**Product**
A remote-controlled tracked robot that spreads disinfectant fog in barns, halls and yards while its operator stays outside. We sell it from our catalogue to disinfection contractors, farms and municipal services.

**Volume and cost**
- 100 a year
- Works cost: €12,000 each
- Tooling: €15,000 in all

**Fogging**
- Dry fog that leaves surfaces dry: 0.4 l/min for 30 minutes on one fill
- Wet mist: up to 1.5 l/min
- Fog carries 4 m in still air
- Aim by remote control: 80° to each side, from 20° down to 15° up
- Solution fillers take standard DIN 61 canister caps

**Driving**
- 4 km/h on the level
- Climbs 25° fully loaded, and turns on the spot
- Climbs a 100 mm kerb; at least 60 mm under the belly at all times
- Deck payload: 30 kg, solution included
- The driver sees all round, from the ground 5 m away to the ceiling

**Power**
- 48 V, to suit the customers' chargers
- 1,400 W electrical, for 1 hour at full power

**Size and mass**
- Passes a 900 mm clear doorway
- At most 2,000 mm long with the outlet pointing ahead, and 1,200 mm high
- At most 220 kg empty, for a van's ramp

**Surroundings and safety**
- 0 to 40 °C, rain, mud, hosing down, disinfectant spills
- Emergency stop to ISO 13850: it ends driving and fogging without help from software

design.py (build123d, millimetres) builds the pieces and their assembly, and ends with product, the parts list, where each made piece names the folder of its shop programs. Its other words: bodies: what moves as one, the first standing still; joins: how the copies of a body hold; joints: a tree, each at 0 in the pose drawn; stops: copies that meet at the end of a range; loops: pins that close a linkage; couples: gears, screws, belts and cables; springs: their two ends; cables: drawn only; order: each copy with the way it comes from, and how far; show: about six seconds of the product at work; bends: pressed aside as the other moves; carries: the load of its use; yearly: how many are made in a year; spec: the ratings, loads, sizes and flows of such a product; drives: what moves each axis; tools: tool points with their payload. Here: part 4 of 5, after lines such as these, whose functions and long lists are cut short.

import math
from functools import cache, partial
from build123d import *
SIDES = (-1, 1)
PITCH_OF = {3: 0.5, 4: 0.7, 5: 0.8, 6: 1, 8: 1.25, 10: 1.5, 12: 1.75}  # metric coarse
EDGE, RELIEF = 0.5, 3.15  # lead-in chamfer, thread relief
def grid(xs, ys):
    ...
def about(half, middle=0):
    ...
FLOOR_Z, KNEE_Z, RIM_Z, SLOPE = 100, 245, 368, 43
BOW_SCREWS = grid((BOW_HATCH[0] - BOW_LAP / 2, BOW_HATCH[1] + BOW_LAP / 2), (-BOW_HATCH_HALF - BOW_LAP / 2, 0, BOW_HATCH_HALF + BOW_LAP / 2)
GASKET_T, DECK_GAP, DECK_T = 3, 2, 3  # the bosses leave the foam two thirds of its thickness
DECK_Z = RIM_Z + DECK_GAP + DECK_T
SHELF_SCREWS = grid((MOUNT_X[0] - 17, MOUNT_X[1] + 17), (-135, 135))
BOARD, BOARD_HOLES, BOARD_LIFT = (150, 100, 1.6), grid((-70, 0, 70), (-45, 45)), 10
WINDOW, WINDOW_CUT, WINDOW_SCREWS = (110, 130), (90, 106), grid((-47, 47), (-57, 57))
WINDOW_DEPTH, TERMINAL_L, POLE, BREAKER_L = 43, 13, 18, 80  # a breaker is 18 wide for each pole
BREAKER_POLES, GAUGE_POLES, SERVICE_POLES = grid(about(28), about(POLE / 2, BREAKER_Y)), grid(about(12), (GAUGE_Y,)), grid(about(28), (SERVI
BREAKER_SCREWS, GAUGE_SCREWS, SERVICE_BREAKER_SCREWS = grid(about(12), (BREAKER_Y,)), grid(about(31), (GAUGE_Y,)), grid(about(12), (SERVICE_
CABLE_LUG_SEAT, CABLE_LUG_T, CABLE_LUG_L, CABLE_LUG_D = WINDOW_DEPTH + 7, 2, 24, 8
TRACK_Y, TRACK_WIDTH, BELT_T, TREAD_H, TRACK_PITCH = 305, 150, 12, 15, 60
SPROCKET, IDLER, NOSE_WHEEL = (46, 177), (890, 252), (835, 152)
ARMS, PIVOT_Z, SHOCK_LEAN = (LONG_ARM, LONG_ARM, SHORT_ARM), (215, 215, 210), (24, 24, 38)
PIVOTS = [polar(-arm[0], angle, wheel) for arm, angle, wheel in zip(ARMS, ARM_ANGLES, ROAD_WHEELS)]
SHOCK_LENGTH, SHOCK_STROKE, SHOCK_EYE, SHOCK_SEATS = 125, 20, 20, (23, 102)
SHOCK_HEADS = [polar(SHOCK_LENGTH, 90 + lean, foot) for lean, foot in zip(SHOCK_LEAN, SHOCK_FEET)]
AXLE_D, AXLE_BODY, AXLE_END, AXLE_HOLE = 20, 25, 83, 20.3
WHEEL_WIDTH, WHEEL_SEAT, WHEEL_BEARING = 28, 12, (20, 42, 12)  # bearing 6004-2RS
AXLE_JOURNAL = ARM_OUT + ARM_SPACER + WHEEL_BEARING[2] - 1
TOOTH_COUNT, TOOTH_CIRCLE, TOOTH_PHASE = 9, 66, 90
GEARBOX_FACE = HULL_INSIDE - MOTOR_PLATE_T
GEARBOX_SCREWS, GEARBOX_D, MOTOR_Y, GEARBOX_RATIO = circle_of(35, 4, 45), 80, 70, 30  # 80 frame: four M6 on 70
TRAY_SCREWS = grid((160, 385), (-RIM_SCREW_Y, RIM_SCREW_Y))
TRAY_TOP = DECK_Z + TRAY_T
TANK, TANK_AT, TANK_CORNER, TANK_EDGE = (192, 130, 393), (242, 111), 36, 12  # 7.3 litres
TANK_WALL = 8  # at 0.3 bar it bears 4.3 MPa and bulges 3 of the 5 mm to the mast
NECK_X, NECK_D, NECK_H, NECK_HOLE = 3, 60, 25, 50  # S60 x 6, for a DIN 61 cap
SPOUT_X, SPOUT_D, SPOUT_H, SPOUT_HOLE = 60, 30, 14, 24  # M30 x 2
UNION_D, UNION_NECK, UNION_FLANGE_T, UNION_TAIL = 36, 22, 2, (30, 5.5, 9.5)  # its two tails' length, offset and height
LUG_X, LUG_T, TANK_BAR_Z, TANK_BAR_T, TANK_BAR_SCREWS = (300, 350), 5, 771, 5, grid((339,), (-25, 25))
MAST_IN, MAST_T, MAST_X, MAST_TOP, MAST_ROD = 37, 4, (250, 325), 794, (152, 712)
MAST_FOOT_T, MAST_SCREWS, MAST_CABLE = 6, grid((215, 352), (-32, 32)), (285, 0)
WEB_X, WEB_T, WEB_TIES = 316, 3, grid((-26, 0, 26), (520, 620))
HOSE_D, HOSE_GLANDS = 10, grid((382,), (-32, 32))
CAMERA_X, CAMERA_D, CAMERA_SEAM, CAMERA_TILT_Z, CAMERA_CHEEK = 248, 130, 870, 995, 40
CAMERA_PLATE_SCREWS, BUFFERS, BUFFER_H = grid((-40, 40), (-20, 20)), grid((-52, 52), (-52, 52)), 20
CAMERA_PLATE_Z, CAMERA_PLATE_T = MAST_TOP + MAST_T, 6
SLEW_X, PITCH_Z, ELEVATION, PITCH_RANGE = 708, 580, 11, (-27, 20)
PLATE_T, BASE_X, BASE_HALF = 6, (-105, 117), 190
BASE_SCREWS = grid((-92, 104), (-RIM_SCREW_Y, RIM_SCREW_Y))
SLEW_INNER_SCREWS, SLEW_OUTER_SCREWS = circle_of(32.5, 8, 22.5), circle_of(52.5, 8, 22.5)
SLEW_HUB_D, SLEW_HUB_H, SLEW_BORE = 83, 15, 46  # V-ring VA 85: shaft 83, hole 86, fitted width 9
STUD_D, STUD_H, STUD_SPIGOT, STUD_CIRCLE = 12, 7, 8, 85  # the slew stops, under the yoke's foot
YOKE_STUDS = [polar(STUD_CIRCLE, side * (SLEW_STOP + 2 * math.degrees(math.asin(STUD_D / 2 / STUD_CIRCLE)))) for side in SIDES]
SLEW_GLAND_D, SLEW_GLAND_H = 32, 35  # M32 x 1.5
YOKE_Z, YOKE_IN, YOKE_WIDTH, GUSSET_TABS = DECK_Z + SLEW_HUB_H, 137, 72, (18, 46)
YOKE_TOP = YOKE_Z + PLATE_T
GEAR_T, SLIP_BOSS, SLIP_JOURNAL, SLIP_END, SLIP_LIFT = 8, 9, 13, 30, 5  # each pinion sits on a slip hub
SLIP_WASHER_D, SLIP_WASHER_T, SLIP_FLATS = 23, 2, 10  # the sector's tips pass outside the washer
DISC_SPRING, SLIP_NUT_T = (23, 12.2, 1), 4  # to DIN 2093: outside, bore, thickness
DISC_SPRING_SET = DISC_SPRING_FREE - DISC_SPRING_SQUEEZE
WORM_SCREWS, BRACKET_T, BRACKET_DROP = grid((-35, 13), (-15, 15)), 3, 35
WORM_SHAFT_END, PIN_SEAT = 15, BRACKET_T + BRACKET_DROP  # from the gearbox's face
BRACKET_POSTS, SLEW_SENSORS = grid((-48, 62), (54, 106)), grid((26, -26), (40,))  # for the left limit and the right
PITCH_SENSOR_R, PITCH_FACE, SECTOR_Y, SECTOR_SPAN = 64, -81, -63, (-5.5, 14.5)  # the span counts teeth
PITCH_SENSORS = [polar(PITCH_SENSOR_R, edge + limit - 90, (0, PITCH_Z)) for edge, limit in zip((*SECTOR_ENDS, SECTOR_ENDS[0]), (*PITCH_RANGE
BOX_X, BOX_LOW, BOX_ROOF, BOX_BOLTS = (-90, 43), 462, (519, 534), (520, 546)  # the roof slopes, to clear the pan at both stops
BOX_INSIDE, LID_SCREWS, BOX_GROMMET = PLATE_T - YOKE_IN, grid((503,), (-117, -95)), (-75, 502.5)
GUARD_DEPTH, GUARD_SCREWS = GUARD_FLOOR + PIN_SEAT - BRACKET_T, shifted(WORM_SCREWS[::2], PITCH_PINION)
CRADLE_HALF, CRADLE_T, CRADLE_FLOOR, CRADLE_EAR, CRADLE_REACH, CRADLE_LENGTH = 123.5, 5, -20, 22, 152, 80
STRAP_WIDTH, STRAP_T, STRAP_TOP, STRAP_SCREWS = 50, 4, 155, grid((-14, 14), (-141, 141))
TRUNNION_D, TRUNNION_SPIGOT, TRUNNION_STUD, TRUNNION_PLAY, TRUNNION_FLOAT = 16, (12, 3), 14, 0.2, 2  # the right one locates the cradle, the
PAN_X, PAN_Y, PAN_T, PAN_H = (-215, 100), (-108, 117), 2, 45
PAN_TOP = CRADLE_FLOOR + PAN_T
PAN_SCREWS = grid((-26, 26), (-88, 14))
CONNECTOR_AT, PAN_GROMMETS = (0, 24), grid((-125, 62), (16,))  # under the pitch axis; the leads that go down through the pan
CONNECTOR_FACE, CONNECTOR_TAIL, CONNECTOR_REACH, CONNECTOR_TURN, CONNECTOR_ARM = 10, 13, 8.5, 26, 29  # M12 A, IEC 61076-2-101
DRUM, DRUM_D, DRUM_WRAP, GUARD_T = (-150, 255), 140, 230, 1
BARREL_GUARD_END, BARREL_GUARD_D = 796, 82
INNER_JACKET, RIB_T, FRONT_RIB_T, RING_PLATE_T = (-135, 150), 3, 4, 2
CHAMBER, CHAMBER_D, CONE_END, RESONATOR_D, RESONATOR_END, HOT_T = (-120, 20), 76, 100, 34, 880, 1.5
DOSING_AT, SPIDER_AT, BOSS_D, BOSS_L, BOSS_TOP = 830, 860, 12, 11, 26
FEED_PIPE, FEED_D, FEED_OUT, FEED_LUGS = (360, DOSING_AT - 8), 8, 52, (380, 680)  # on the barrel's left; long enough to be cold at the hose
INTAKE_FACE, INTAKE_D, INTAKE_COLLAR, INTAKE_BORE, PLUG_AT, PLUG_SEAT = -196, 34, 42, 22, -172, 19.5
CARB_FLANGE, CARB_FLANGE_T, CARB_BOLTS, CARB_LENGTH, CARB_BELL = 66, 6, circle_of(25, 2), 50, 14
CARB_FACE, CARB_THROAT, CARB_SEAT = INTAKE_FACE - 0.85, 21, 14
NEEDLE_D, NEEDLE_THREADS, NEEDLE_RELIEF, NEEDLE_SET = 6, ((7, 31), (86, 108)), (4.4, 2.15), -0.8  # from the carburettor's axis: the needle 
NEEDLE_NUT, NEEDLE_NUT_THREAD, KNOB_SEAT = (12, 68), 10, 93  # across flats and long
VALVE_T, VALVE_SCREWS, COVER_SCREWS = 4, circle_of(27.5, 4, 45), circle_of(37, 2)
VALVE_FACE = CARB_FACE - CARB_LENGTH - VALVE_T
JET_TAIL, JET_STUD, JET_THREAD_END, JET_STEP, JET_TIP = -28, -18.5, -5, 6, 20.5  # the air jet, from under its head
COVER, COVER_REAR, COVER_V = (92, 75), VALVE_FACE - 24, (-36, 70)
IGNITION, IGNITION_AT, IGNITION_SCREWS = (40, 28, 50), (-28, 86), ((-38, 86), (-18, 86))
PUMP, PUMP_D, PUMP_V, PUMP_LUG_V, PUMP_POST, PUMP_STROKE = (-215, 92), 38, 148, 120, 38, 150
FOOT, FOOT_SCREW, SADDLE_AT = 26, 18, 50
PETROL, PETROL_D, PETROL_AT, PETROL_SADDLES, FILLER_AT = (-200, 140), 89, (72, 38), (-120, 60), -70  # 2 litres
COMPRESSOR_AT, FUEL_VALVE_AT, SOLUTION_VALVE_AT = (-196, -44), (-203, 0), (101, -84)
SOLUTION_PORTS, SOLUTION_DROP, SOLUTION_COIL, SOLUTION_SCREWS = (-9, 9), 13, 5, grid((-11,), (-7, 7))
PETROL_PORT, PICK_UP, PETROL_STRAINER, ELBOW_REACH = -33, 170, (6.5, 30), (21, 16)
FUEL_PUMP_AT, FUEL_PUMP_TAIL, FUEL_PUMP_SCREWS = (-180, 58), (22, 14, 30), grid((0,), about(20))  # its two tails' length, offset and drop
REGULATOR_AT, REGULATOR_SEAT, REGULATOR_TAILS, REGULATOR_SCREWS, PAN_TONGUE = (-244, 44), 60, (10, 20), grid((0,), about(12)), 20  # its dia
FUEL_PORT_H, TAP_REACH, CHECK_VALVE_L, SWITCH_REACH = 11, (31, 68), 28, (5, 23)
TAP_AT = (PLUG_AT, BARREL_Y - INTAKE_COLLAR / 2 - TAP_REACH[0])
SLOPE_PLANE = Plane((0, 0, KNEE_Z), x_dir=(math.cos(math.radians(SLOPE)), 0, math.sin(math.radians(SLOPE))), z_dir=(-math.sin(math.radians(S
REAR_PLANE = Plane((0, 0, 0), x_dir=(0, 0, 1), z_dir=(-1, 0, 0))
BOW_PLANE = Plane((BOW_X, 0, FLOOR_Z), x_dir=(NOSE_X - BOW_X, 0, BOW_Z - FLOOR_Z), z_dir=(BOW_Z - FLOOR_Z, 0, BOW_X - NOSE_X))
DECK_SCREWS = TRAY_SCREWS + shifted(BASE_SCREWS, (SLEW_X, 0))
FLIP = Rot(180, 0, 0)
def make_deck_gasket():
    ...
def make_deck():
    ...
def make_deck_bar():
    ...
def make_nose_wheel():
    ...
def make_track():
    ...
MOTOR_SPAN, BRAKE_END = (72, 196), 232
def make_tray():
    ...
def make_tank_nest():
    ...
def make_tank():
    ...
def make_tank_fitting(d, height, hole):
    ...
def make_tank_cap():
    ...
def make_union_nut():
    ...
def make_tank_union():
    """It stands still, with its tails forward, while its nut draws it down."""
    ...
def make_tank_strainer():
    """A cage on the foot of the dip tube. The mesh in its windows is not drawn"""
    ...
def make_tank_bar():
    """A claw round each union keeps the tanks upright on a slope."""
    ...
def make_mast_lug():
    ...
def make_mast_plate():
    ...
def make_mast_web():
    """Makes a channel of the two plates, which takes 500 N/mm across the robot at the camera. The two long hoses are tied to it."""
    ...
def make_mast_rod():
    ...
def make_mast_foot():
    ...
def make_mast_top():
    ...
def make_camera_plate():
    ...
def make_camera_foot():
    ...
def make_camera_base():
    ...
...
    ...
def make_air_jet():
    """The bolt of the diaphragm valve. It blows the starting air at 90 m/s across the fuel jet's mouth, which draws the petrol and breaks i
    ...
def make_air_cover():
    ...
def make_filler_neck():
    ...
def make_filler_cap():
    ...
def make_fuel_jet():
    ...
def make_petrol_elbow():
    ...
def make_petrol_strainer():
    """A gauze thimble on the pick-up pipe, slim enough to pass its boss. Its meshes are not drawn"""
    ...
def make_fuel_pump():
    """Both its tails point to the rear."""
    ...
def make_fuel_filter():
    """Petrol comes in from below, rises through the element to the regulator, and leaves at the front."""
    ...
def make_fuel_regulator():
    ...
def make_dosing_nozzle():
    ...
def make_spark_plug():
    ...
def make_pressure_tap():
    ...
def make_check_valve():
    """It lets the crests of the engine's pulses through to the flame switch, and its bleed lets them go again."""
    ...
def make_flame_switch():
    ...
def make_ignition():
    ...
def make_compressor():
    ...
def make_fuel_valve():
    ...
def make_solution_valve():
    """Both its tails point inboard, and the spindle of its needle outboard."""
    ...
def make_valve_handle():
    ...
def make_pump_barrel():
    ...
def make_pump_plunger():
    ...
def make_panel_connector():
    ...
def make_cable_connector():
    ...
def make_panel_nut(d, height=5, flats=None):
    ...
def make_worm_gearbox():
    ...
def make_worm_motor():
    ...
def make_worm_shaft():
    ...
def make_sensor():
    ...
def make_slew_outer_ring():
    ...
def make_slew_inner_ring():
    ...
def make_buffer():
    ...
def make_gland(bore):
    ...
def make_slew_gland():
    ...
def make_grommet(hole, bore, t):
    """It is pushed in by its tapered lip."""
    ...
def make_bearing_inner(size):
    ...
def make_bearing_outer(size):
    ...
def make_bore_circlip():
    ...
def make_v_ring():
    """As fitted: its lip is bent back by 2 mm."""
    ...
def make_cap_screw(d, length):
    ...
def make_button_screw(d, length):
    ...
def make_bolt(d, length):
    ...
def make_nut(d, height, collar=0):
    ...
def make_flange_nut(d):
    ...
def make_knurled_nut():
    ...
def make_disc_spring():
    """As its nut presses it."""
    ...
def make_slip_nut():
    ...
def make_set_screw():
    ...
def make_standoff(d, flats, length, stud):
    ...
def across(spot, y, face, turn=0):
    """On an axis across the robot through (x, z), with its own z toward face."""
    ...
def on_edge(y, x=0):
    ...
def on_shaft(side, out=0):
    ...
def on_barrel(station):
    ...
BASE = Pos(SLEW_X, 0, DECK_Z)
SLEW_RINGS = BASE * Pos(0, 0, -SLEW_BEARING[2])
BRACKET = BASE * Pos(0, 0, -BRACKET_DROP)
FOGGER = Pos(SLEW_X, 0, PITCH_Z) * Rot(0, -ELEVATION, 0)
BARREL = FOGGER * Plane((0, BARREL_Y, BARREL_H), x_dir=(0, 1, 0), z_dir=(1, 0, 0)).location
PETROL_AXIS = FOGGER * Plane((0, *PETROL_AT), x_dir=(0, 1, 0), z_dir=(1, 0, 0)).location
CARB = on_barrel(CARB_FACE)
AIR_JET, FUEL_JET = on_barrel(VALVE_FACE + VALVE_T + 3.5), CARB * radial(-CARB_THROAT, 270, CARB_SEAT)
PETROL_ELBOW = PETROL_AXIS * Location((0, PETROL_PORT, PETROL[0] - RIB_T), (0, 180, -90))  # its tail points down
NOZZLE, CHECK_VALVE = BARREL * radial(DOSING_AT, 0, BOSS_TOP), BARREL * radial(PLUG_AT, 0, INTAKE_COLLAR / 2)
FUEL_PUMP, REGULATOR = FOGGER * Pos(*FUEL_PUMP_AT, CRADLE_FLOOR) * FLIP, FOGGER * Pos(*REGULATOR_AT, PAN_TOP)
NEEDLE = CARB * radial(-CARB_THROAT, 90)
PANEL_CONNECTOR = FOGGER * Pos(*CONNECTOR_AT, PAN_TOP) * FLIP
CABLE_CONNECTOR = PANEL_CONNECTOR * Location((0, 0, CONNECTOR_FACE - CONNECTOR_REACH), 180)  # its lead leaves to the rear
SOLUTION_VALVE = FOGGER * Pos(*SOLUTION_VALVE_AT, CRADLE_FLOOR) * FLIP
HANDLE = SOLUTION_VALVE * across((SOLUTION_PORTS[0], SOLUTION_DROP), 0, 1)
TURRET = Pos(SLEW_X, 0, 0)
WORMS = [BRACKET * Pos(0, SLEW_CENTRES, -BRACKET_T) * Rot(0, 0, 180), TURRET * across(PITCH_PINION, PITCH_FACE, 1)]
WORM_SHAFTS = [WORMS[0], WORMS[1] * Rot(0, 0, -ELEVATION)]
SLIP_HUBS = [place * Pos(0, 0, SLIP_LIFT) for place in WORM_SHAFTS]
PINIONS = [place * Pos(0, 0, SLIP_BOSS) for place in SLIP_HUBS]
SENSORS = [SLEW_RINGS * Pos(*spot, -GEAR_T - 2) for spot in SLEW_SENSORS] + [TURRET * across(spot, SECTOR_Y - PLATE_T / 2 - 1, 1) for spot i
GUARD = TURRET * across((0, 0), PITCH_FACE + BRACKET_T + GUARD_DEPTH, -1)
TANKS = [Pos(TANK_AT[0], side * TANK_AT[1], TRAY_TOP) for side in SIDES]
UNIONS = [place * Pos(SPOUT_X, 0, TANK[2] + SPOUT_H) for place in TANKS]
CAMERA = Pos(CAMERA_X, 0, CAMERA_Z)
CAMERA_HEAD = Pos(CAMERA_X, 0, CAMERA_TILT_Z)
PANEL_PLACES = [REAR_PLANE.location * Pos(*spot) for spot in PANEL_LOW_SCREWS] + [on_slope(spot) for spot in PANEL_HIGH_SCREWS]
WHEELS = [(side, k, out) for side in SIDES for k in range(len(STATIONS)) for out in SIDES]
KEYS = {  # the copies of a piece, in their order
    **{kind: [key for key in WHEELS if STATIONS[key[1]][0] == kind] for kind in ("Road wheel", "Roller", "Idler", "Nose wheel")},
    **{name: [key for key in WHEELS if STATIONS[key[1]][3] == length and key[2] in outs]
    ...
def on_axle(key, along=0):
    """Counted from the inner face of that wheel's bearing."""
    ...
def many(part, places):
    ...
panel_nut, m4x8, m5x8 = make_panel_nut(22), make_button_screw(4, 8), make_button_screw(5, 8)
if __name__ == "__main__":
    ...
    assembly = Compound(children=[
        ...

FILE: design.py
        *many(make_nose_wheel(), [on_axle(key, -WHEEL_SEAT) for key in KEYS["Nose wheel"]]),  # Nose wheel
        *many(make_bearing_outer(WHEEL_BEARING), [on_axle(key) for key in WHEELS]),  # Wheel bearing outer
        *many(make_bearing_inner(WHEEL_BEARING), [on_axle(key) for key in WHEELS]),  # Wheel bearing inner
        *many(make_bore_circlip(), [on_axle(key, -1.8) for key in WHEELS]),  # Wheel circlip
        *many(make_flange_nut(12), [on_axle(key, WHEEL_BEARING[2]) for key in WHEELS]),  # Axle nut
        *many(make_track(), [on_edge(side * TRACK_Y) for side in SIDES]),  # Track
        Pos(0, 0, RIM_Z) * make_deck_gasket(),  # Deck gasket-1
        Pos(0, 0, DECK_Z) * make_deck(),  # Deck-1
        *many(make_deck_bar(), [Pos(x, 0, DECK_Z - DECK_T) for x, _ in MAST_SCREWS[::2]]),  # Deck bar
        Pos(*MAST_CABLE, DECK_Z) * make_gland(7),  # Deck gland-1
        Pos(*MAST_CABLE, DECK_Z - DECK_T) * make_panel_nut(16),  # Gland nut-1
        *many(make_gland(HOSE_D), [Pos(*spot, DECK_Z) for spot in HOSE_GLANDS]),  # Hose gland
        *many(make_panel_nut(16), [Pos(*spot, DECK_Z - DECK_T) for spot in HOSE_GLANDS]),  # Hose gland nut
        Pos(0, 0, DECK_Z) * make_tray(),  # Tray-1
        *many(make_button_screw(6, 12), [Pos(*spot, TRAY_TOP) for spot in TRAY_SCREWS]),  # Tray screw
        Pos(0, 0, TRAY_TOP) * make_tank_nest(),  # Tank nest-1
        *many(make_tank(), TANKS),  # Tank
        *many(make_tank_fitting(NECK_D, NECK_H, NECK_HOLE), [place * Pos(NECK_X, 0, TANK[2]) for place in TANKS]),  # Tank neck
        *many(make_tank_fitting(SPOUT_D, SPOUT_H, SPOUT_HOLE), [place * Pos(SPOUT_X, 0, TANK[2]) for place in TANKS]),  # Tank spout
        *many(make_tank_cap(), [place * Pos(NECK_X, 0, TANK[2] + NECK_H) for place in TANKS]),  # Tank cap
        *many(make_tank_union(), UNIONS),  # Tank union
        *many(make_union_nut(), UNIONS),  # Union nut
        *many(make_tank_strainer(), [place * Pos(SPOUT_X, -UNION_TAIL[1], TANK_WALL + 2) for place in TANKS]),  # Tank strainer
        Pos(0, 0, TRAY_TOP) * make_mast_foot(),  # Mast foot-1
        *many(make_mast_plate(), [on_edge(side * (MAST_IN + MAST_T / 2)) for side in SIDES]),  # Mast plate
        Plane.YZ.offset(WEB_X).location * make_mast_web(),  # Mast web-1
        across(MAST_ROD, 0, 1) * make_mast_rod(),  # Mast rod-1
        Pos(CAMERA_X, 0, MAST_TOP) * make_mast_top(),  # Mast top-1
        Pos(0, 0, TANK_BAR_Z) * make_mast_lug(),  # Mast lug-1
        Pos(0, 0, TANK_BAR_Z) * make_tank_bar(),  # Tank bar-1
        *many(make_button_screw(5, 10), [Pos(*spot, TANK_BAR_Z + TANK_BAR_T) for spot in TANK_BAR_SCREWS]),  # Tank bar screw
        *many(make_cap_screw(6, 20), [Pos(*spot, TRAY_TOP + MAST_FOOT_T) for spot in MAST_SCREWS]),  # Mast screw
        Pos(CAMERA_X, 0, CAMERA_PLATE_Z) * make_camera_plate(),  # Camera plate-1
        *many(make_button_screw(4, 10), [CAMERA * Pos(*spot, -BUFFER_H) for spot in CAMERA_PLATE_SCREWS]),  # Camera plate screw
        *many(make_buffer(), [CAMERA * Pos(*spot, -BUFFER_H) for spot in BUFFERS]),  # Camera buffer
        CAMERA * make_camera_foot(),  # Camera foot-1
        CAMERA * make_camera_base(),  # Camera base-1
        CAMERA_HEAD * make_camera_yoke(),  # Camera yoke-1
        CAMERA_HEAD * make_camera_ball(),  # Camera ball-1
        CAMERA_HEAD * make_camera_window(),  # Camera window-1
        *many(make_button_screw(6, 10), [CAMERA * Pos(*spot, 4) for spot in BUFFERS]),  # Camera screw
        BASE * make_slew_base(),  # Slew base-1
        *many(make_button_screw(6, 16), [BASE * Pos(*spot, PLATE_T) for spot in BASE_SCREWS]),  # Base screw
        SLEW_RINGS * make_slew_outer_ring(),  # Slew outer ring-1
        SLEW_RINGS * make_slew_inner_ring(),  # Slew inner ring-1
        *many(make_cap_screw(5, 16), [SLEW_RINGS * Pos(*spot, 5.4) * FLIP for spot in SLEW_OUTER_SCREWS]),  # Slew ring screw
        SLEW_RINGS * Pos(0, 0, -GEAR_T - 1) * make_slew_gear(),  # Slew gear-1
        *many(make_cap_screw(5, 14), [SLEW_RINGS * Pos(*spot, -GEAR_T - 1) * FLIP for spot in SLEW_INNER_SCREWS]),  # Gear screw
        *many(make_standoff(5, 8, BRACKET_DROP, PLATE_T), [BASE * Pos(*spot) * FLIP for spot in BRACKET_POSTS]),  # Bracket post
        BRACKET * make_slew_bracket(),  # Slew bracket-1
        *many(make_cap_screw(5, 10), [BRACKET * Pos(*spot, -BRACKET_T) * FLIP for spot in BRACKET_POSTS]),  # Bracket screw
        *many(make_worm_gearbox(), WORMS),  # Worm gearbox
        *many(make_worm_motor(), WORMS),  # Worm motor
        *many(make_worm_shaft(), WORM_SHAFTS),  # Worm shaft
        *many(m4x8, [place * Pos(*spot, BRACKET_T) for place, spots in zip(WORMS, (WORM_SCREWS, WORM_SCREWS[::2])) for spot in spots]),  # Worm screw
        *many(make_pinion(), PINIONS),  # Pinion
        *many(make_slip_hub(), SLIP_HUBS),  # Slip hub
        *many(make_pinion_pin(), [place * Pos(0, 0, PIN_SEAT) for place in WORMS]),  # Pinion pin
        *many(make_set_screw(), [place * radial(SLIP_BOSS / 2, angle, radius) for place in SLIP_HUBS for angle, radius in ((0, 9), (90, 10))]),  # Slip hub screw
        *many(make_slip_washer(), [place * Pos(0, 0, GEAR_T) for place in PINIONS]),  # Slip washer
        *many(make_disc_spring(), [place * Pos(0, 0, GEAR_T + SLIP_WASHER_T) for place in PINIONS]),  # Slip spring
        *many(make_slip_nut(), [place * Pos(0, 0, GEAR_T + SLIP_WASHER_T + DISC_SPRING_SET + k * SLIP_NUT_T) for place in PINIONS for k in range(2)]),  # Slip nut
        *many(make_sensor(), SENSORS),  # Position sensor
        *many(make_nut(8, 4), [BRACKET * Pos(*spot, -BRACKET_T) * FLIP for spot in SLEW_SENSORS] + [TURRET * across(spot, PITCH_FACE + BRACKET_T, 1) for spot in PITCH_SENSORS]),  # Sensor nut
        BASE * make_slew_hub(),  # Slew hub-1
        BASE * Pos(0, 0, PLATE_T) * make_v_ring(),  # Slew seal-1
        *many(make_stop_stud(), [BASE * Pos(STUD_CIRCLE, 0, PLATE_T), *[BASE * Pos(*spot, SLEW_HUB_H) * FLIP for spot in YOKE_STUDS]]),  # Stop stud
        Pos(SLEW_X, 0, YOKE_Z) * make_yoke_foot(),  # Yoke foot-1
        Pos(SLEW_X, 0, YOKE_TOP) * make_slew_gland(),  # Slew gland-1
        Pos(SLEW_X, 0, YOKE_Z) * make_panel_nut(SLEW_GLAND_D, 6),  # Slew gland nut-1
        *many(make_cap_screw(5, 30), [Pos(SLEW_X, 0, YOKE_TOP) * Pos(*spot) for spot in SLEW_INNER_SCREWS]),  # Yoke screw
        on_edge(-YOKE_IN - PLATE_T / 2, SLEW_X) * make_right_upright(),  # Right upright-1
        on_edge(YOKE_IN + PLATE_T / 2, SLEW_X) * make_left_upright(),  # Left upright-1
        *many(make_gusset(), [Plane((SLEW_X, side * YOKE_IN, YOKE_TOP), x_dir=(0, side, 0), z_dir=(side, 0, 0)).location for side in SIDES]),  # Gusset
        TURRET * across((0, PITCH_Z), -YOKE_IN, -1) * make_trunnion_bush(),  # Trunnion bush-1
        TURRET * across((0, PITCH_Z), YOKE_IN, 1) * make_floating_bush(),  # Floating bush-1
        TURRET * make_pitch_box(),  # Pitch box-1
        on_edge(BOX_INSIDE - PLATE_T / 2, SLEW_X) * make_box_wall(),  # Box wall-1
        on_edge(PITCH_FACE + BRACKET_T / 2, SLEW_X) * make_pitch_plate(),  # Pitch plate-1
        *many(make_cap_screw(6, 12), [across((SLEW_X, z), -YOKE_IN - PLATE_T, -1) for z in BOX_BOLTS]),  # Box screw
        TURRET * make_box_lid(),  # Box lid-1
        *many(make_button_screw(4, 6), [TURRET * REAR_PLANE.location * Pos(*spot, -BOX_X[0]) for spot in LID_SCREWS]),  # Lid screw
        TURRET * across(BOX_GROMMET, PITCH_FACE + BRACKET_T, 1) * make_grommet(12, 8, BRACKET_T),  # Box grommet-1
        GUARD * make_pinion_guard(),  # Pinion guard-1
        *many(make_cap_screw(4, 50), [GUARD * Pos(*spot) * FLIP for spot in GUARD_SCREWS]),  # Guard screw
        FOGGER * make_cradle(),  # Cradle-1
        FOGGER * Plane((0, SECTOR_Y, 0), x_dir=(0, 0, -1), z_dir=(0, -1, 0)).location * make_sector(),  # Sector-1
        *many(make_trunnion(), [FOGGER * across((0, 0), side * CRADLE_HALF, side) for side in SIDES]),  # Trunnion
        *many(make_flange_nut(8), [FOGGER * across((0, 0), side * (CRADLE_HALF - CRADLE_T), -side) for side in SIDES]),  # Trunnion nut
        FOGGER * make_strap(),  # Strap-1
        *many(make_bolt(5, 10), [FOGGER * Pos(*spot, CRADLE_EAR + STRAP_T) for spot in STRAP_SCREWS]),  # Strap bolt
        FOGGER * make_pan(),  # Pan-1
        *many(m5x8, [FOGGER * Pos(*spot, PAN_TOP) for spot in PAN_SCREWS]),  # Pan screw
        *many(make_grommet(20, 15, PAN_T), [FOGGER * Pos(*spot, PAN_TOP) for spot in PAN_GROMMETS]),  # Pan grommet
        FOGGER * Pos(*TAP_AT, PAN_TOP) * make_grommet(16, 12, PAN_T),  # Hose grommet-1
        PANEL_CONNECTOR * make_panel_connector(),  # Fogger socket-1
        FOGGER * Pos(*CONNECTOR_AT, CRADLE_FLOOR) * make_panel_nut(16, 3, 19),  # Fogger socket nut-1
        CABLE_CONNECTOR * make_cable_connector(),  # Fogger plug-1
        FOGGER * Pos(*COMPRESSOR_AT, CRADLE_FLOOR) * FLIP * make_compressor(),  # Compressor-1
        FOGGER * Pos(*FUEL_VALVE_AT, PAN_TOP) * make_fuel_valve(),  # Fuel valve-1
        FUEL_PUMP * make_fuel_pump(),  # Fuel pump-1
        REGULATOR * make_fuel_filter(),  # Fuel filter-1
        REGULATOR * Pos(0, 0, REGULATOR_SEAT) * make_fuel_regulator(),  # Fuel regulator-1
        *many(make_button_screw(4, 6), [FOGGER * Pos(*spot, PAN_TOP) for spot in SERVICE_SCREWS]),  # Service screw
        SOLUTION_VALVE * make_solution_valve(),  # Solution valve-1
        HANDLE * make_valve_handle(),  # Valve handle-1
        *many(make_button_screw(4, 6), [FOGGER * Pos(*spot, CRADLE_FLOOR) * FLIP for spot in FUEL_SCREWS]),  # Fuel valve screw
        *many(m5x8, [FOGGER * Pos(*spot, CRADLE_FLOOR) * FLIP for spot in ENGINE_SCREWS + PETROL_SCREWS]),  # Foot screw
        *many(make_foot_boss(), [FOGGER * Pos(*spot, PAN_TOP + RIB_T) * FLIP for spot in ENGINE_SCREWS + PETROL_SCREWS]),  # Foot boss
        PETROL_AXIS * make_petrol_shell(),  # Petrol shell-1
        PETROL_AXIS * Pos(0, 0, PETROL[0] - RIB_T) * make_petrol_back(),  # Petrol back-1
        PETROL_AXIS * Pos(0, 0, PETROL[1]) * make_petrol_front(),  # Petrol front-1
        *many(make_petrol_saddle(), [PETROL_AXIS * Pos(0, 0, station) for station in PETROL_SADDLES]),  # Petrol saddle
        PETROL_AXIS * radial(FILLER_AT, 90) * make_filler_neck(),  # Filler neck-1
        PETROL_AXIS * radial(FILLER_AT, 90, PETROL_D / 2 + 24) * make_filler_cap(),  # Filler cap-1
        PETROL_ELBOW * make_petrol_elbow(),  # Petrol elbow-1
        PETROL_ELBOW * Pos(0, 0, -PICK_UP) * make_petrol_strainer(),  # Petrol strainer-1
        on_barrel(DRUM[0] - RIB_T) * make_rear_rib(),  # Rear rib-1
        BARREL * make_intake(),  # Intake-1
        on_barrel(CHAMBER[0] - RIB_T) * make_chamber_back(),  # Chamber back-1
        BARREL * make_chamber(),  # Chamber-1
        on_barrel(CONE_END - HOT_T) * FLIP * make_cone(),  # Cone-1
        BARREL * make_resonator(),  # Resonator-1
        *many(make_port_boss(), [NOZZLE, PETROL_ELBOW]),  # Port boss
        on_barrel(SPIDER_AT) * make_spider(),  # Spider-1
        BARREL * make_outer_jacket(),  # Outer jacket-1
        BARREL * make_inner_jacket(),  # Inner jacket-1
        on_barrel(INNER_JACKET[1]) * make_jacket_step(),  # Jacket step-1
        BARREL * make_cooling_tube(),  # Cooling tube-1
        on_barrel(DRUM[1] - FRONT_RIB_T) * make_front_rib(),  # Front rib-1
        on_barrel(SADDLE_AT) * make_engine_saddle(),  # Engine saddle-1
        BARREL * make_drum_guard(),  # Drum guard-1

        on_barrel(PUMP_POST) * make_pump_post(),  # Pump post-1
        on_barrel(BARREL_GUARD_END - RING_PLATE_T) * make_guard_ring(),  # Guard ring-1
        BARREL * make_barrel_guard(),  # Barrel guard-1
        NOZZLE * make_dosing_nozzle(),  # Dosing nozzle-1
        BARREL * Pos(FEED_OUT, 0) * make_feed_pipe(),  # Feed pipe-1
        *many(make_pipe_lug(), [on_barrel(station) for station in FEED_LUGS]),  # Pipe lug
        BARREL * radial(PLUG_AT, 90, PLUG_SEAT) * make_spark_plug(),  # Spark plug-1
        BARREL * radial(PLUG_AT, 180, INTAKE_COLLAR / 2) * make_pressure_tap(),  # Pressure tap-1
        CHECK_VALVE * make_check_valve(),  # Flame check valve-1
        CHECK_VALVE * Pos(0, 0, CHECK_VALVE_L) * make_flame_switch(),  # Flame switch-1
        CARB * make_carburettor_gasket(),  # Carburettor gasket-1
        CARB * make_carburettor(),  # Carburettor-1
        *many(make_bolt(6, 16), [CARB * Pos(*spot, -CARB_FLANGE_T) * FLIP for spot in CARB_BOLTS]),  # Carburettor bolt
        FUEL_JET * make_fuel_jet(),  # Fuel jet-1
        NEEDLE * Pos(0, 0, NEEDLE_SET) * make_needle(),  # Needle-1
        NEEDLE * Pos(0, 0, CARB_SEAT) * make_needle_nut(),  # Needle nut-1
        NEEDLE * Pos(0, 0, KNOB_SEAT) * FLIP * make_nut(6, 3),  # Knob nut-1
        NEEDLE * Pos(0, 0, KNOB_SEAT) * make_knurled_nut(),  # Needle knob-1
        on_barrel(VALVE_FACE) * make_valve_plate(),  # Valve plate-1
        on_barrel(VALVE_FACE + VALVE_T) * make_diaphragm(),  # Diaphragm-1
        on_barrel(VALVE_FACE + VALVE_T + 0.5) * make_valve_support(),  # Valve support-1
        AIR_JET * make_air_jet(),  # Air jet-1
        on_barrel(VALVE_FACE) * FLIP * make_nut(8, 6.8, 2.4),  # Diaphragm nut-1
        *many(make_cap_screw(4, 12), [on_barrel(VALVE_FACE) * Pos(*spot) * FLIP for spot in VALVE_SCREWS]),  # Valve screw
        on_barrel(COVER_REAR) * make_air_cover(),  # Air cover-1
        *many(make_cap_screw(4, 30), [on_barrel(COVER_REAR) * Pos(*spot) * FLIP for spot in COVER_SCREWS]),  # Cover screw
        on_barrel(DRUM[0] - RIB_T) * make_ignition(),  # Ignition-1
        *many(make_button_screw(4, 10), [on_barrel(DRUM[0]) * Pos(*spot) for spot in IGNITION_SCREWS]),  # Ignition screw
        BARREL * Pos(0, PUMP_V) * make_pump_barrel(),  # Pump barrel-1
        BARREL * Pos(0, PUMP_V) * make_pump_plunger(),  # Pump plunger-1
        *many(make_button_screw(5, 10), [BARREL * Pos(0, PUMP_LUG_V, station) * FLIP for station in (DRUM[0] - RIB_T, PUMP_POST)]),  # Pump screw
    ])


# The product


def one(name, *key):
    return f"{name}-{KEYS[name].index(key) + 1}"


def run(name, count, batch=0):
    """The copies of a piece, count at a time."""
    return [f"{name}-{batch * count + k + 1}" for k in range(count)]


def firsts(*names):
    return [f"{name}-1" for name in names]


def at(place, *point):
    return [round(value, 3) for value in (place * Pos(*point or (0, 0, 0))).position]


def way(place, *direction):
    return [round(value, 5) for value in (place * Pos(*direction)).position - place.position]


def made(material, finish, *names, **more):
    return {name: {"folder": name.lower().replace(" ", "_"), "material": material, "finish": finish, **more} for name in names}


def bought(title, *parts):
    """A unit: each part has its name, material, finish, grams and threads."""
    return {name: {"bought": title, "material": material, "finish": finish, "grams": grams, **({"threads": threads} if threads else {})} for name, material, finish, grams, *threads in parts}


def standard(title, *names, **more):
    return {name: {"bought": title, **more} for name in names}


def thread(male, d, start, end, pitch=None, spot=(0, 0)):
    return {"male": male, "d": d, "pitch": pitch or PITCH_OF[d], "from": [*spot, start], "to": [*spot, end]}


def threads_at(d, spots, start, end):
    return [thread(False, d, start, end, spot=spot) for spot in spots]


RED, BLACK, BRIGHT, BLUE, CAMERA_GREY = "#d8202f paint", "black paint", "polished stainless steel", "#1c3f9e plastic", "#a9b3ad paint"
STAINLESS, MILD, S355, C45, ALUMINIUM = "stainless steel 304", "mild steel S235", "structural steel S355", "steel C45", "aluminium 6061-T6"
DARK, PLATED, BLACK_ZINC = {"finish": "blackened steel"}, {"finish": "zinc steel"}, "black zinc"
AXLE_THREADS = [thread(True, 12, end * AXLE_END, end * (AXLE_JOURNAL + RELIEF)) for end in SIDES]
CLIP, SOFT = {"material": "spring steel", "finish": "blackened spring steel", "flexible": True}, {"material": "rubber", "finish": "black rubber", "flexible": True}
pieces = {
    **made(STAINLESS, RED, "Hull floor", "Hull frame", "Hull side", "Motor plate", "Motor frame", "Bulkhead", "Battery tray", "Rack post", "Hull boss", "Deck boss", "Deck", "Deck bar", "Rear panel", "Bow hatch"),
    **made("aluminium 5052-H32", "aluminium", "Shelf", "Rack"),
    **made("foam", "black foam", "Battery pad", "Tank nest", "Deck gasket", "Hatch gasket"),  # closed-cell EPDM
    **made("FR4", "green", "Control board"),
    **made(S355, RED, "Frame plate", "Inner frame plate", "Mount flange", "Mount tube", "Long arm", "Short arm", "Bearing housing", "Sector"),
    **made(S355, BLACK, "Nose plate"),
    **made(C45, RED, "Sprocket hub"),
    **made(C45, RED, "Trunnion", threads=[thread(True, 8, -TRUNNION_STUD, -CRADLE_T)]),
    **made(C45, "zinc steel", "Drive shaft", "Pinion"),
    **made(C45, BLACK_ZINC, "Pivot pin", "Lower shock pin", "Upper shock pin"),
    **made(C45, BLACK_ZINC, "Arm axle", "Wheel axle", "Roller axle", threads=AXLE_THREADS),
    **made(S355, BLACK_ZINC, "Idler axle", threads=AXLE_THREADS), **made(S355, BLACK_ZINC, "Tension cam"),
    **made(C45, "blackened steel", "Slew gear"),
    **made(MILD, BLACK_ZINC, "Tension block", "Arm spacer", "Frame spacer", "Inner spacer", "Lower sleeve", "Upper sleeve"), **made(MILD, "zinc steel", "Slew bracket"),
    **made("phosphor bronze", "bronze", "Arm bush", "Trunnion bush", "Floating bush", "Slip washer"),
    **made("phosphor bronze", "bronze", "Slip hub", threads=[thread(True, 12, SLIP_END, SLIP_BOSS + GEAR_T + SLIP_WASHER_T + 1, 1)]),
    **made(ALUMINIUM, BLACK, "Road wheel", "Roller", "Idler", "Nose wheel", "Sprocket ring", "Sprocket"),
    **made(MILD, RED, "Tray", "Mast foot", "Mast plate", "Mast web", "Mast rod", "Mast top", "Mast lug", "Slew base", "Yoke foot", "Right upright", "Left upright", "Gusset", "Stop stud",
           "Pitch box", "Box wall", "Pitch plate", "Box lid", "Cradle", "Strap"),
    **made(MILD, BLACK, "Camera plate", "Tank bar", "Hub washer"),
    **made(ALUMINIUM, "aluminium", "Slew hub", "Valve support"),
    **made(ALUMINIUM, "aluminium", "Carburettor", threads=[{"male": False, "d": 6, "pitch": 1, "from": [0, CARB_SEAT, -CARB_THROAT], "to": [0, 7, -CARB_THROAT]}]),
    **made("brass C360", "brass", "Needle", threads=[thread(True, NEEDLE_D, *span) for span in NEEDLE_THREADS]), **made("brass C360", "brass", "Needle nut", threads=[thread(False, NEEDLE_D, 0, NEEDLE_NUT_THREAD)]),
    **made("brass C360", "brass", "Air jet", threads=[thread(True, 8, JET_STUD, JET_THREAD_END)]),
    **made("HDPE", "#ecebf0 plastic", "Tank"),
    **made(STAINLESS, BRIGHT, "Pan", "Petrol shell", "Petrol back", "Petrol front", "Petrol saddle", "Filler neck", "Rear rib", "Intake", "Chamber back", "Chamber", "Cone", "Resonator", "Port boss", "Foot boss", "Spider",
           "Outer jacket", "Inner jacket", "Jacket step", "Cooling tube", "Front rib", "Engine saddle", "Drum guard", "Pump post", "Guard ring", "Barrel guard", "Valve plate", "Feed pipe", "Pipe lug"),
    **made("PTFE", "white plastic", "Diaphragm"),
    **made("rubber FKM", "black rubber", "Carburettor gasket"),
    **made("ASA", BLUE, "Air cover"),
    **made(ALUMINIUM, "black anodised aluminium", "Pinion guard"), **made(C45, "zinc steel", "Pinion pin"),
    **bought("endless rubber track 150 x 60 x 38 with aramid cords and two rows of drive lugs", ("Track", "rubber NR", "black rubber", 8200)),
    **bought("brushless geared motor 48 V 650 W, 3000 rpm rated and 4700 at most, with Hall sensors, 5 N m spring brake and 30:1 right-angle planetary gearbox, 60 N m",
             ("Gearbox case", "steel", "dark grey paint", 3600, *threads_at(6, GEARBOX_SCREWS, GEARBOX_FACE, GEARBOX_FACE - 14)), ("Gearbox output", "steel", "steel", 1400),
             ("Drive stator", "steel", BLACK, 2900), ("Drive rotor", "steel", "steel", 1100), ("Drive brake", "steel", "zinc steel", 900)),
    **bought("coil-over shock absorber 125 mm, stroke 20, spring 85 N/mm, preload 350 N, with bump rubber", ("Shock body", "steel", BLACK, 210), ("Shock rod", "steel", BLACK, 110), ("Shock spring", "spring steel", BLACK, 230),
             ("Shock buffer", "rubber", "black rubber", 3)),
    **bought("lithium battery 48 V 50 Ah, 13 x 10 cells 21700, with protection board, thermistor and 20 A charging fuse", ("Battery", "lithium cells", "#2a5fb4 plastic", 14000)),
    **bought("battery plug SB 50, two poles, keyed, 120 A", ("Load plug", "pc", "grey plastic", 45)),
    **bought("battery plug XT90, two poles, keyed, 45 A", ("Charge plug", "pa6", "yellow plastic", 8)),
    **bought("edge strip for 3 mm sheet, PVC on a steel clip core, 300 long", ("Edge strip", "pvc", "black plastic", 20)),
    **bought("brushless motor driver 48 V 40 A, field-oriented, with field weakening, settable limit of supply power, Hall inputs, 12 V enable and low-side brake switch", ("Motor driver", "aluminium", "black anodised aluminium", 620)),
    **bought("DC contactor 100 A with 12 V 4 W coil and mirror contact", ("Contactor", "pa6", "black plastic", 300)),
    **bought("covered busbar 150 A with six terminals", ("Minus busbar", "pa6", "black plastic", 110)),
    **bought("flanged relay with 12 V 1 W coil and two make contacts, 60 V DC 5 A", ("Stop relay", "pa6", "grey plastic", 50)),
    **bought("wirewound resistor 22 ohm 50 W in an aluminium case", ("Precharge resistor", "aluminium", "gold anodised aluminium", 35)),
    **bought("braking chopper 48 V, clamps at 57 V, with its 1.5 ohm resistor, 40 A for 2 s", ("Braking chopper", "aluminium", "aluminium", 320)),
    **bought("fuse 80 A 58 V in its holder", ("Main fuse", "pa6", "grey plastic", 70)),
    **bought("DC converter 48 V to 12 V 15 A 180 W", ("Converter", "aluminium", "aluminium", 290)),
    **bought("radio control receiver 5 V 0.5 W, S.BUS", ("Receiver", "abs", "black plastic", 45)),
    **bought("video transmitter 12 V 6 W with antenna combiner for two receivers", ("Video transmitter", "aluminium", "aluminium", 160)),
    **bought("safety-rated radio stop receiver 12 V 1.2 W, with two contacts 24 V 10 A in series and one that reports, and a stop button for the operator's transmitter", ("Stop receiver", "pa6", "yellow plastic", 140)),
    **bought("window box IP67 with clear lid", ("Window frame", "pc", "#cfc9bb plastic", 120, *threads_at(4, WINDOW_SCREWS, 0, 8)), ("Window lid", "pc", "clear", 45),
             ("Window latch", "pa6", "black plastic", 12)),
    **bought("two-pole DC breaker switch 63 A with M6 screw terminals", ("Breaker", "pa6", "#b8c4d6 plastic", 220, *threads_at(4, BREAKER_SCREWS, -WINDOW_DEPTH, 8 - WINDOW_DEPTH),
                                                                *threads_at(6, BREAKER_POLES, -CABLE_LUG_SEAT, 10 - CABLE_LUG_SEAT))),
    **bought("one-pole DC breaker switch 6 A", ("Service breaker", "pa6", "#b8c4d6 plastic", 100, *threads_at(4, SERVICE_BREAKER_SCREWS, -WINDOW_DEPTH, 8 - WINDOW_DEPTH))),
    **bought("crimp cable lug M6 for 10 mm2, tinned, with shrink sleeve", ("Cable lug", "copper", "tin", 5)),
    **bought("charge gauge 48 V 0.5 W", ("Charge gauge", "abs", "#30343a plastic", 70, *threads_at(4, GAUGE_SCREWS, -WINDOW_DEPTH, 8 - WINDOW_DEPTH))),
    **bought("emergency stop with chrome collar, 22 mm hole, two break contacts 24 V 10 A", ("Stop body", "pa6", "chrome", 14, thread(True, 22, -13, -0.5, 1.5)), ("Stop head", "pa6", "red plastic", 14),
             ("Stop nut", "pa6", "grey plastic", 4, thread(False, 22, -5, 0, 1.5)), ("Stop contacts", "pa6", "grey plastic", 28)),
    **bought("charging socket 60 V 15 A, two poles, keyed, with dust cap", ("Charging socket", "pa6", "black plastic", 30, thread(True, 22, -24, -0.5, 1.5)), ("Socket nut", "pa6", "black plastic", 4, thread(False, 22, -5, 0, 1.5))),
    **bought("whip antenna with N-type bulkhead base", ("Antenna base", "brass", "nickel", 90, thread(True, 16, -16, -0.5, 1)), ("Antenna whip", "steel", BLACK, 35), ("Antenna nut", "brass", "nickel", 6, thread(False, 16, -5, 0, 1))),
    **bought("pan-tilt camera 12 V 15 W, IP66, with stepper motors and slip ring", ("Camera foot", "aluminium", BLACK, 550), ("Camera base", "aluminium", CAMERA_GREY, 800), ("Camera yoke", "aluminium", CAMERA_GREY, 1300),
             ("Camera ball", "aluminium", CAMERA_GREY, 950), ("Camera window", "glass", "black glass", 15)),
    **bought("rubber buffer mount 20 x 20 M6, stud 10 mm and tapped hole", ("Camera buffer", "rubber", "black rubber", 19, thread(True, 6, 0, -10), thread(False, 6, BUFFER_H, BUFFER_H - 7))),
    **bought("spin-weld neck S60 x 6, HDPE", ("Tank neck", "hdpe", "#ecebf0 plastic", 28, thread(True, NECK_D, NECK_H, 1.5, 6))),
    **bought("spin-weld fitting M30 x 2, HDPE", ("Tank spout", "hdpe", "#ecebf0 plastic", 7, thread(True, SPOUT_D, SPOUT_H, 1.5, 2))),
    **bought("canister cap DIN 61 with gasket and 0.35 bar relief valve", ("Tank cap", "hdpe", "#f2571f plastic", 28, thread(False, NECK_D, 0, 2 - NECK_H, 6))),
    **bought("dip tube with 0.3 mm foot strainer, gasket, two 8 mm hose tails and a union nut M30 x 2", ("Tank union", "pp", "black plastic", 22), ("Union nut", "pp", "black plastic", 6, thread(False, SPOUT_D, 0, 2 - SPOUT_H, 2)),
             ("Tank strainer", "pp", "white plastic", 3)),
    **bought("bolted crossed roller bearing 55 x 120 x 15, sealed both sides, static 29.5 kN", ("Slew outer ring", "bearing steel", "ground steel", 590), ("Slew inner ring", "bearing steel", "ground steel", 390, *threads_at(5, SLEW_INNER_SCREWS, 15, 0))),
    **bought("self-locking worm gear motor 5840, 12 V 1.2 A, 10 rpm, 3.5 N m, holds 10 N m", ("Worm gearbox", "zinc alloy", "zinc alloy", 230, *threads_at(4, WORM_SCREWS, 0, -6)), ("Worm motor", "nickel steel", "nickel", 160), ("Worm shaft", "steel", "steel", 19)),
    **bought("inductive sensor M8 x 1, 12 V, NPN", ("Position sensor", "brass", "nickel", 12, thread(True, 8, 0, -30, 1))),
    **bought("diaphragm air pump 12 V 8 W", ("Compressor", "pa6", "black plastic", 110, *threads_at(4, grid((0,), about(20)), 0, 7))),
    **bought("petrol solenoid valve 12 V 4 W, closed at rest", ("Fuel valve", "brass", "brass", 90, *threads_at(4, grid(about(7), (0,)), 0, 7))),
    **bought("electric petrol pump 12 V 6 W, 0.2 bar, self-priming, with bypass", ("Fuel pump", "zinc alloy", "zinc alloy", 200, *threads_at(4, FUEL_PUMP_SCREWS, 0, 7))),
    **bought("diaphragm demand regulator for petrol with 20 micron filter: shuts against 0.7 bar, opens at 3 mbar of suction",
             ("Fuel filter", "aluminium", "aluminium", 70, thread(True, 24, REGULATOR_SEAT + 4, REGULATOR_SEAT, 1), *threads_at(4, REGULATOR_SCREWS, 0, 7)), ("Fuel regulator", "aluminium", "aluminium", 45, thread(False, 24, 0, 5, 1))),
    **bought("solenoid valve 12 V 6 W for disinfectant, closed at rest, with needle throttle 0.1 to 2 l/min", ("Solution valve", "brass", "brass", 240, *threads_at(4, SOLUTION_SCREWS, 0, 7)), ("Valve handle", "brass", BLACK, 9)),
    **bought("check valve M8 x 1 taper, opens at 0.02 bar, with cooling stem and a 0.2 mm bleed behind it, 250 C",
             ("Flame check valve", "stainless steel", "stainless steel", 25, thread(True, 8, 0, -9, 1), thread(False, 8, CHECK_VALVE_L, CHECK_VALVE_L - 9, 1))),
    **bought("pressure switch M8 x 1 taper, 12 V, closes at 0.05 bar, 150 C", ("Flame switch", "stainless steel", "stainless steel", 45, thread(True, 8, 0, -7, 1))),
    **bought("sealed panel socket M12 A with 12 contacts, 30 V 1.5 A, and its nut", ("Fogger socket", "brass", "nickel", 21, thread(True, 16, 0, CONNECTOR_FACE, 1.5), thread(False, 12, CONNECTOR_FACE, 1, 1)),
             ("Fogger socket nut", "brass", "nickel", 3, thread(False, 16, -3, 0, 1.5))),
    **bought("angled cable plug M12 A with 12 pins, 30 V 1.5 A, moulded on its lead", ("Fogger plug", "pa6", "black plastic", 22, thread(True, 12, 0, CONNECTOR_REACH, 1))),
    **bought("ignition module 12 V 10 W", ("Ignition", "pbt", "#2f66c4 plastic", 110, *threads_at(4, IGNITION_SCREWS, 0, -8))),
    **bought("spark plug M10 x 1 with cap", ("Spark plug", "steel", "nickel", 40, thread(True, 10, 0, -8.6, 1))),
    **bought("swivel elbow M8 x 1 taper with check valve and a 0.8 mm bleed behind it, for 10 mm tube, 250 C", ("Pressure tap", "aluminium", "#2f66c4 anodised aluminium", 45, thread(True, 8, 0, -9, 1))),
    **bought("swivel hose elbow M8 x 1, 4 mm, with 170 mm pick-up pipe and 0.15 mm strainer", ("Petrol elbow", "brass", "brass", 36, thread(True, 8, 0, -8, 1)), ("Petrol strainer", "brass", "brass", 2)),
    **bought("fuel jet M8 x 1, 1.5 mm, with check valve and 4 mm hose tail", ("Fuel jet", "brass", "brass", 10, thread(True, 8, 0, -7, 1))),
    **bought("dosing nozzle M8 x 1, 3.5 mm, with cutting-ring elbow for 8 mm pipe", ("Dosing nozzle", "stainless steel", "stainless steel", 42, thread(True, 8, 0, -14, 1))),
    **bought("fuel cap M24 x 1.5 with gasket and a free two-way vent, which a float shuts against liquid", ("Filler cap", "pa6", "black plastic", 9, thread(False, 24, 0, -10, 1.5))),
    **bought("hand air pump 38 x 300 with check valve", ("Pump barrel", "brass", "brass", 380, *[thread(False, 5, z, z + 8, spot=(0, PUMP_LUG_V - PUMP_V)) for z in (DRUM[0], PUMP_POST + RIB_T)]), ("Pump plunger", "pa6", "black plastic", 90)),
    **bought("serrated flange nut M12, class 8, zinc plated, DIN 6923", ("Axle nut", "steel, class 8", "zinc steel", 22.3, thread(False, 12, 0, 12))),
    **bought("serrated flange nut M8, class 8, zinc plated, DIN 6923", ("Trunnion nut", "steel, class 8", "zinc steel", 7.9, thread(False, 8, 0, 8))),
    **bought("hex flange bolt M8 x 16, class 8.8, zinc plated, DIN 6921", *[(name, "steel, class 8.8", "zinc steel", 15.9, thread(True, 8, -2.5, -16)) for name in ("Lower shock bolt", "Upper shock bolt")]),
    **bought("thin panel nut M12x1, hexagon 17, 4 thick, brass", ("Slip nut", "brass", "nickel", 5, thread(False, 12, 0, SLIP_NUT_T, 1))),
    **bought("disc spring to DIN 2093, 23 x 12.2 x 1, 1.6 high when free, pressed to 1.15, 1210 N", ("Slip spring", "spring steel", "blackened spring steel", 2.3)),
    **standard("bore circlip DIN 472 42 x 1.75, groove 44.5 x 1.85", "Wheel circlip", grams=5.4, **CLIP), **standard("shaft circlip DIN 471 25 x 1.2, groove 23.9 x 1.3", "Shaft circlip", grams=1.8, **CLIP),
    **bought("rotary shaft seal 30 x 47 x 7, type AS, nbr", ("Shaft seal", "rubber", "black rubber", 15.8)),
    **bought("parallel key DIN6885 A 8 x 7 x 32, steel C45", ("Hub key", C45, "bright steel", 13.3)),
    **bought("parallel key DIN6885 A 6 x 6 x 28, steel C45", ("Gearbox key", C45, "bright steel", 7.5)),
    **bought("V-ring seal VA 85, NBR, 11 wide when free, fitted at 9", ("Slew seal", "rubber", "black rubber", 13)),
    **bought("brass pillar M5 x 35 with 6 mm stud", ("Bracket post", "brass", "brass", 16, thread(True, 5, 0, -PLATE_T), thread(False, 5, BRACKET_DROP, BRACKET_DROP - 10))),
    **bought("brass pillar M3 x 10 with 6 mm stud", ("Board standoff", "brass", "brass", 2.2, thread(True, 3, 0, -6), thread(False, 3, BOARD_LIFT, BOARD_LIFT - 6))),
    **bought("nylon gland M16 x 1.5 for a 7 mm cable, with locknut", ("Deck gland", "pa6", "black plastic", 6, thread(True, 16, 0, -8, 1.5)), ("Gland nut", "pa6", "black plastic", 2, thread(False, 16, -5, 0, 1.5))),
    **bought("nylon gland M16 x 1.5 for a 10 mm hose, with locknut", ("Hose gland", "pa6", "black plastic", 6, thread(True, 16, 0, -8, 1.5)), ("Hose gland nut", "pa6", "black plastic", 2, thread(False, 16, -5, 0, 1.5))),
    **bought("nylon gland M32 x 1.5, long thread, with locknut and a slit insert for two 10 mm hoses and three cables", ("Slew gland", "pa6", "black plastic", 34, thread(True, SLEW_GLAND_D, 0, -14, 1.5)),
             ("Slew gland nut", "pa6", "black plastic", 5, thread(False, SLEW_GLAND_D, -6, 0, 1.5))),
    **standard("rubber grommet for a 20 mm hole, 20 x 15, 2 mm panel", "Pan grommet", grams=2, **SOFT),
    **standard("rubber grommet for a 16 mm hole, 16 x 12, 2 mm panel", "Hose grommet", grams=1.4, **SOFT),
    **standard("rubber grommet for a 12 mm hole, 12 x 8, 3 mm panel", "Box grommet", grams=1, **SOFT),
    **bought("ball bearing 6004-2RS, 20 x 42 x 12, rubber seals on both sides, greased for life", ("Wheel bearing outer", "bearing steel", "steel", 46), ("Wheel bearing inner", "bearing steel", "steel", 23)),
    **standard("BEARING 6005", "Shaft bearing outer", "Shaft bearing inner"),
    **standard("ISO4762 M3x6", "Board screw"), **standard("ISO4762 M4x8", "Shelf unit screw", "Rack unit screw"), **standard("ISO4762 M4x12", "Valve screw", **PLATED), **standard("ISO4762 M4x30", "Cover screw", **PLATED), **standard("ISO4762 M4x50", "Guard screw", **PLATED),
    **standard("ISO4762 M5x10", "Bracket screw"), **standard("ISO4762 M5x14", "Gear screw"), **standard("ISO4762 M5x16", "Slew ring screw"), **standard("ISO4762 M5x30", "Yoke screw", **PLATED),
    **standard("ISO4762 M6x12", "Box screw", **DARK), **standard("ISO4762 M6x20", "Hub screw", "Mast screw", **PLATED), **standard("ISO4762 M6x30", "Housing screw", **PLATED),
    **standard("ISO4762 M8x12", "Mount screw"), **standard("ISO4762 M8x20", "Shaft screw", **DARK), **standard("ISO10642 M8x30", "Ring screw", **PLATED), **standard("ISO4026 M5x6", "Slip hub screw"),
    **standard("ISO7380 M4x6", "Service screw", "Fuel valve screw", "Lid screw", **PLATED), **standard("ISO7380 M4x8", "Window screw", "Breaker screw", "Worm screw", **PLATED), **standard("ISO7380 M4x10", "Ignition screw", "Camera plate screw", **PLATED),
    **standard("ISO7380 M5x8", "Foot screw", "Pan screw", **PLATED), **standard("ISO7380 M5x8", "Panel screw", **DARK), **standard("ISO7380 M5x10", "Pump screw", "Tank bar screw", **PLATED), **standard("ISO7380 M5x12", "Rack screw", "Shelf screw"),
    **standard("ISO7380 M6x10", "Camera screw", **DARK), **standard("ISO7380 M6x10", "Hatch screw", **PLATED), **standard("ISO7380 M6x12", "Tray screw", **PLATED), **standard("ISO7380 M6x16", "Base screw", **PLATED),
    **standard("ISO4017 M5x10", "Panel bolt", "Strap bolt"), **standard("ISO4017 M6x16", "Carburettor bolt"), **standard("ISO4017 M8x25", "Block bolt", **DARK),
    **standard("ISO4017 M8x20", "Cam block bolt", **DARK), **standard("ISO4017 M10x20", "Pivot bolt", **DARK),
    **standard("ISO4035 M8x1", "Sensor nut"), **standard("ISO4035 M6", "Knob nut"), **standard("DIN466 M6", "Needle knob"), **standard("ISO4017 M6x10", "Terminal bolt"), **standard("ISO7040 M8", "Diaphragm nut"),
}

UP, DOWN, FORWARD, LEFT = [0, 0, 1], [0, 0, -1], [1, 0, 0], [0, 1, 0]
OFF_SLOPE, INTO_SLOPE, OFF_BOW = way(SLOPE_PLANE.location, *UP), way(SLOPE_PLANE.location, *DOWN), way(BOW_PLANE.location, *UP)
SIDE_NAMES = {-1: "right", 1: "left"}


def put(copies, origin, travel):
    return {"put": [copies] if isinstance(copies, str) else copies, "from": origin, "travel": travel}


def group(name, first, *steps):
    return {"group": name, "steps": [{"put": [first] if isinstance(first, str) else first}, *steps]}


def hinge(name, on, point, axis, **more):
    return {"name": name, "type": "hinge", "on": on, "moves": name, "at": point, "axis": axis, **more}


def welds(first, *others):
    return [[first, other, "weld"] for other in others]


def arm_travel(k):
    """The arm's angle at which its shock bottoms."""
    a, b = ARMS[k][1], math.dist(PIVOTS[k], SHOCK_HEADS[k])
    angle = lambda length: math.degrees(math.acos((a * a + b * b - length * length) / (2 * a * b)))
    return round(angle(SHOCK_LENGTH) - angle(SHOCK_LENGTH - SHOCK_STROKE), 2)


bodies, joints, joins, stops, loops, springs, bends, couples, drives, order = {"hull": ["Hull floor-1"]}, [], [], [], [], [], [], [], [], []

# Screws without a lock nut take medium threadlocker, and brass fittings thread sealant; neither is listed as a join
# The rear panel, the slew base with its bearing and their screws, the slew hub, the bearing housings, the mount flanges and the valve plate are bedded in non-setting sealant, which is not drawn
# Gear teeth take a dry wax, which keeps off rust and does not creep into the clutches; the control board is lacquered with its sockets masked

# Hull: TIG seams inside
HULL_BOSSES, BOW_BOSSES = run("Hull boss", len(PANEL_PLACES) + len(SHELF_SCREWS)), run("Deck boss", len(DECK_SCREWS) + len(BOW_SCREWS))[len(DECK_SCREWS):]
joins += welds("Hull floor-1", *run("Hull side", 2), *run("Bulkhead", 2), *run("Rack post", 4), *run("Motor plate", 2), "Motor frame-1", "Battery tray-1", *BOW_BOSSES)
joins += welds("Hull frame-1", "Hull floor-1", *run("Hull side", 2), *run("Motor plate", 2), *HULL_BOSSES[:10], *run("Deck boss", 8))
joins += [weld for n in (1, 2) for weld in welds(f"Hull side-{n}", f"Motor plate-{n}", "Motor frame-1", *run("Bulkhead", 2)) + welds(f"Motor plate-{n}", "Motor frame-1") + welds(f"Bulkhead-{n}", *run("Hull boss", 2, 4 + n))]
order += [{"put": ["Hull floor-1"]}, put(BOW_BOSSES, OFF_BOW, 20), put([*run("Rack post", 4), "Battery tray-1"], UP, 50), put("Hull side-1", [0, -1, 0], 50), put("Hull side-2", LEFT, 50),
          put("Motor plate-1", UP, 260), put("Motor plate-2", UP, 260), put("Motor frame-1", UP, 280),
          *[group(f"bulkhead {n}", f"Bulkhead-{n}", put(run("Hull boss", 2, 4 + n), DOWN, 20)) for n in (1, 2)], put(["@bulkhead 1", "@bulkhead 2"], UP, 280),
          group("hull frame", "Hull frame-1", put(HULL_BOSSES[:4], FORWARD, 20), put(HULL_BOSSES[4:10], INTO_SLOPE, 20), put(run("Deck boss", 8), UP, 30)), {"put": ["@hull frame"], "path": [[0, 0, 2], [-45, 0, 0], [0, 0, 280]]}]

# Drives
for n, side in enumerate(SIDES):
    name, outward, inward, own = SIDE_NAMES[side], [0, side, 0], [0, -side, 0], lambda *names: [f"{piece}-{n + 1}" for piece in names]
    bearings = [[one("Shaft bearing outer", side, out), one("Shaft bearing inner", side, out)] for out in SIDES]
    bodies[f"{name} drive"] = [*own("Drive shaft", "Gearbox output", "Shaft circlip", "Hub key", "Gearbox key", "Sprocket hub", "Sprocket", "Hub washer", "Shaft screw"), *[pair[1] for pair in bearings],
                               *run("Hub screw", 6, n), *run("Ring screw", 2 * TOOTH_COUNT, n), *run("Sprocket ring", 2, n)]
    bodies[f"{name} rotor"] = own("Drive rotor")
    joints += [hinge(f"{name} drive", "hull", at(on_shaft(side, TRACK_Y)), LEFT), hinge(f"{name} rotor", "hull", [SPROCKET[0] + MOTOR_SPAN[0], side * MOTOR_Y, SPROCKET[1]], FORWARD)]
    couples.append({"follows": f"{name} rotor", "drive": f"{name} drive", "ratio": side * GEARBOX_RATIO, "between": own("Drive rotor", "Gearbox output"), "unit": True})
    drives.append({"joint": f"{name} drive", "by": own("Drive stator", "Drive rotor"), "rated": 60, "peak": 120, "speed": 925, "brake": True})  # 60 N m up to 2.4 km/h, where the drivers reach their 620 W; 5 km/h on the level, with the field weakened
    joins += [[*own("Bearing housing"), copy, "press"] for copy in (bearings[0][0], bearings[1][0], *own("Shaft seal"))] + [[*own("Drive shaft"), pair[1], "press"] for pair in bearings] + [[*own("Shaft circlip", "Drive shaft"), "snap"]]
    order += [{"put": own("Gearbox case", "Gearbox output", "Drive stator", "Drive rotor", "Drive brake"), "path": [[0, -side * 21, 0], [-320, 0, 0]]},
              group(f"{name} spindle", own("Bearing housing"), put(bearings[1], outward, 40), put(own("Drive shaft"), outward, 140), put(bearings[0], inward, 70), put(own("Shaft circlip"), inward, 60),
                    put(own("Shaft seal"), outward, 60), put(own("Hub key", "Gearbox key"), UP, 60)),
              put(f"@{name} spindle", outward, 80), put(run("Housing screw", 4, n), outward, 130),
              group(f"{name} sprocket", own("Sprocket"), put(own("Sprocket hub"), outward, 80), put(run("Hub screw", 6, n), outward, 70),
                    *[step for k, origin in enumerate((inward, outward)) for step in (put(run("Sprocket ring", 1, 2 * n + k), origin, 40), put(run("Ring screw", TOOTH_COUNT, 2 * n + k), origin, 40))])]
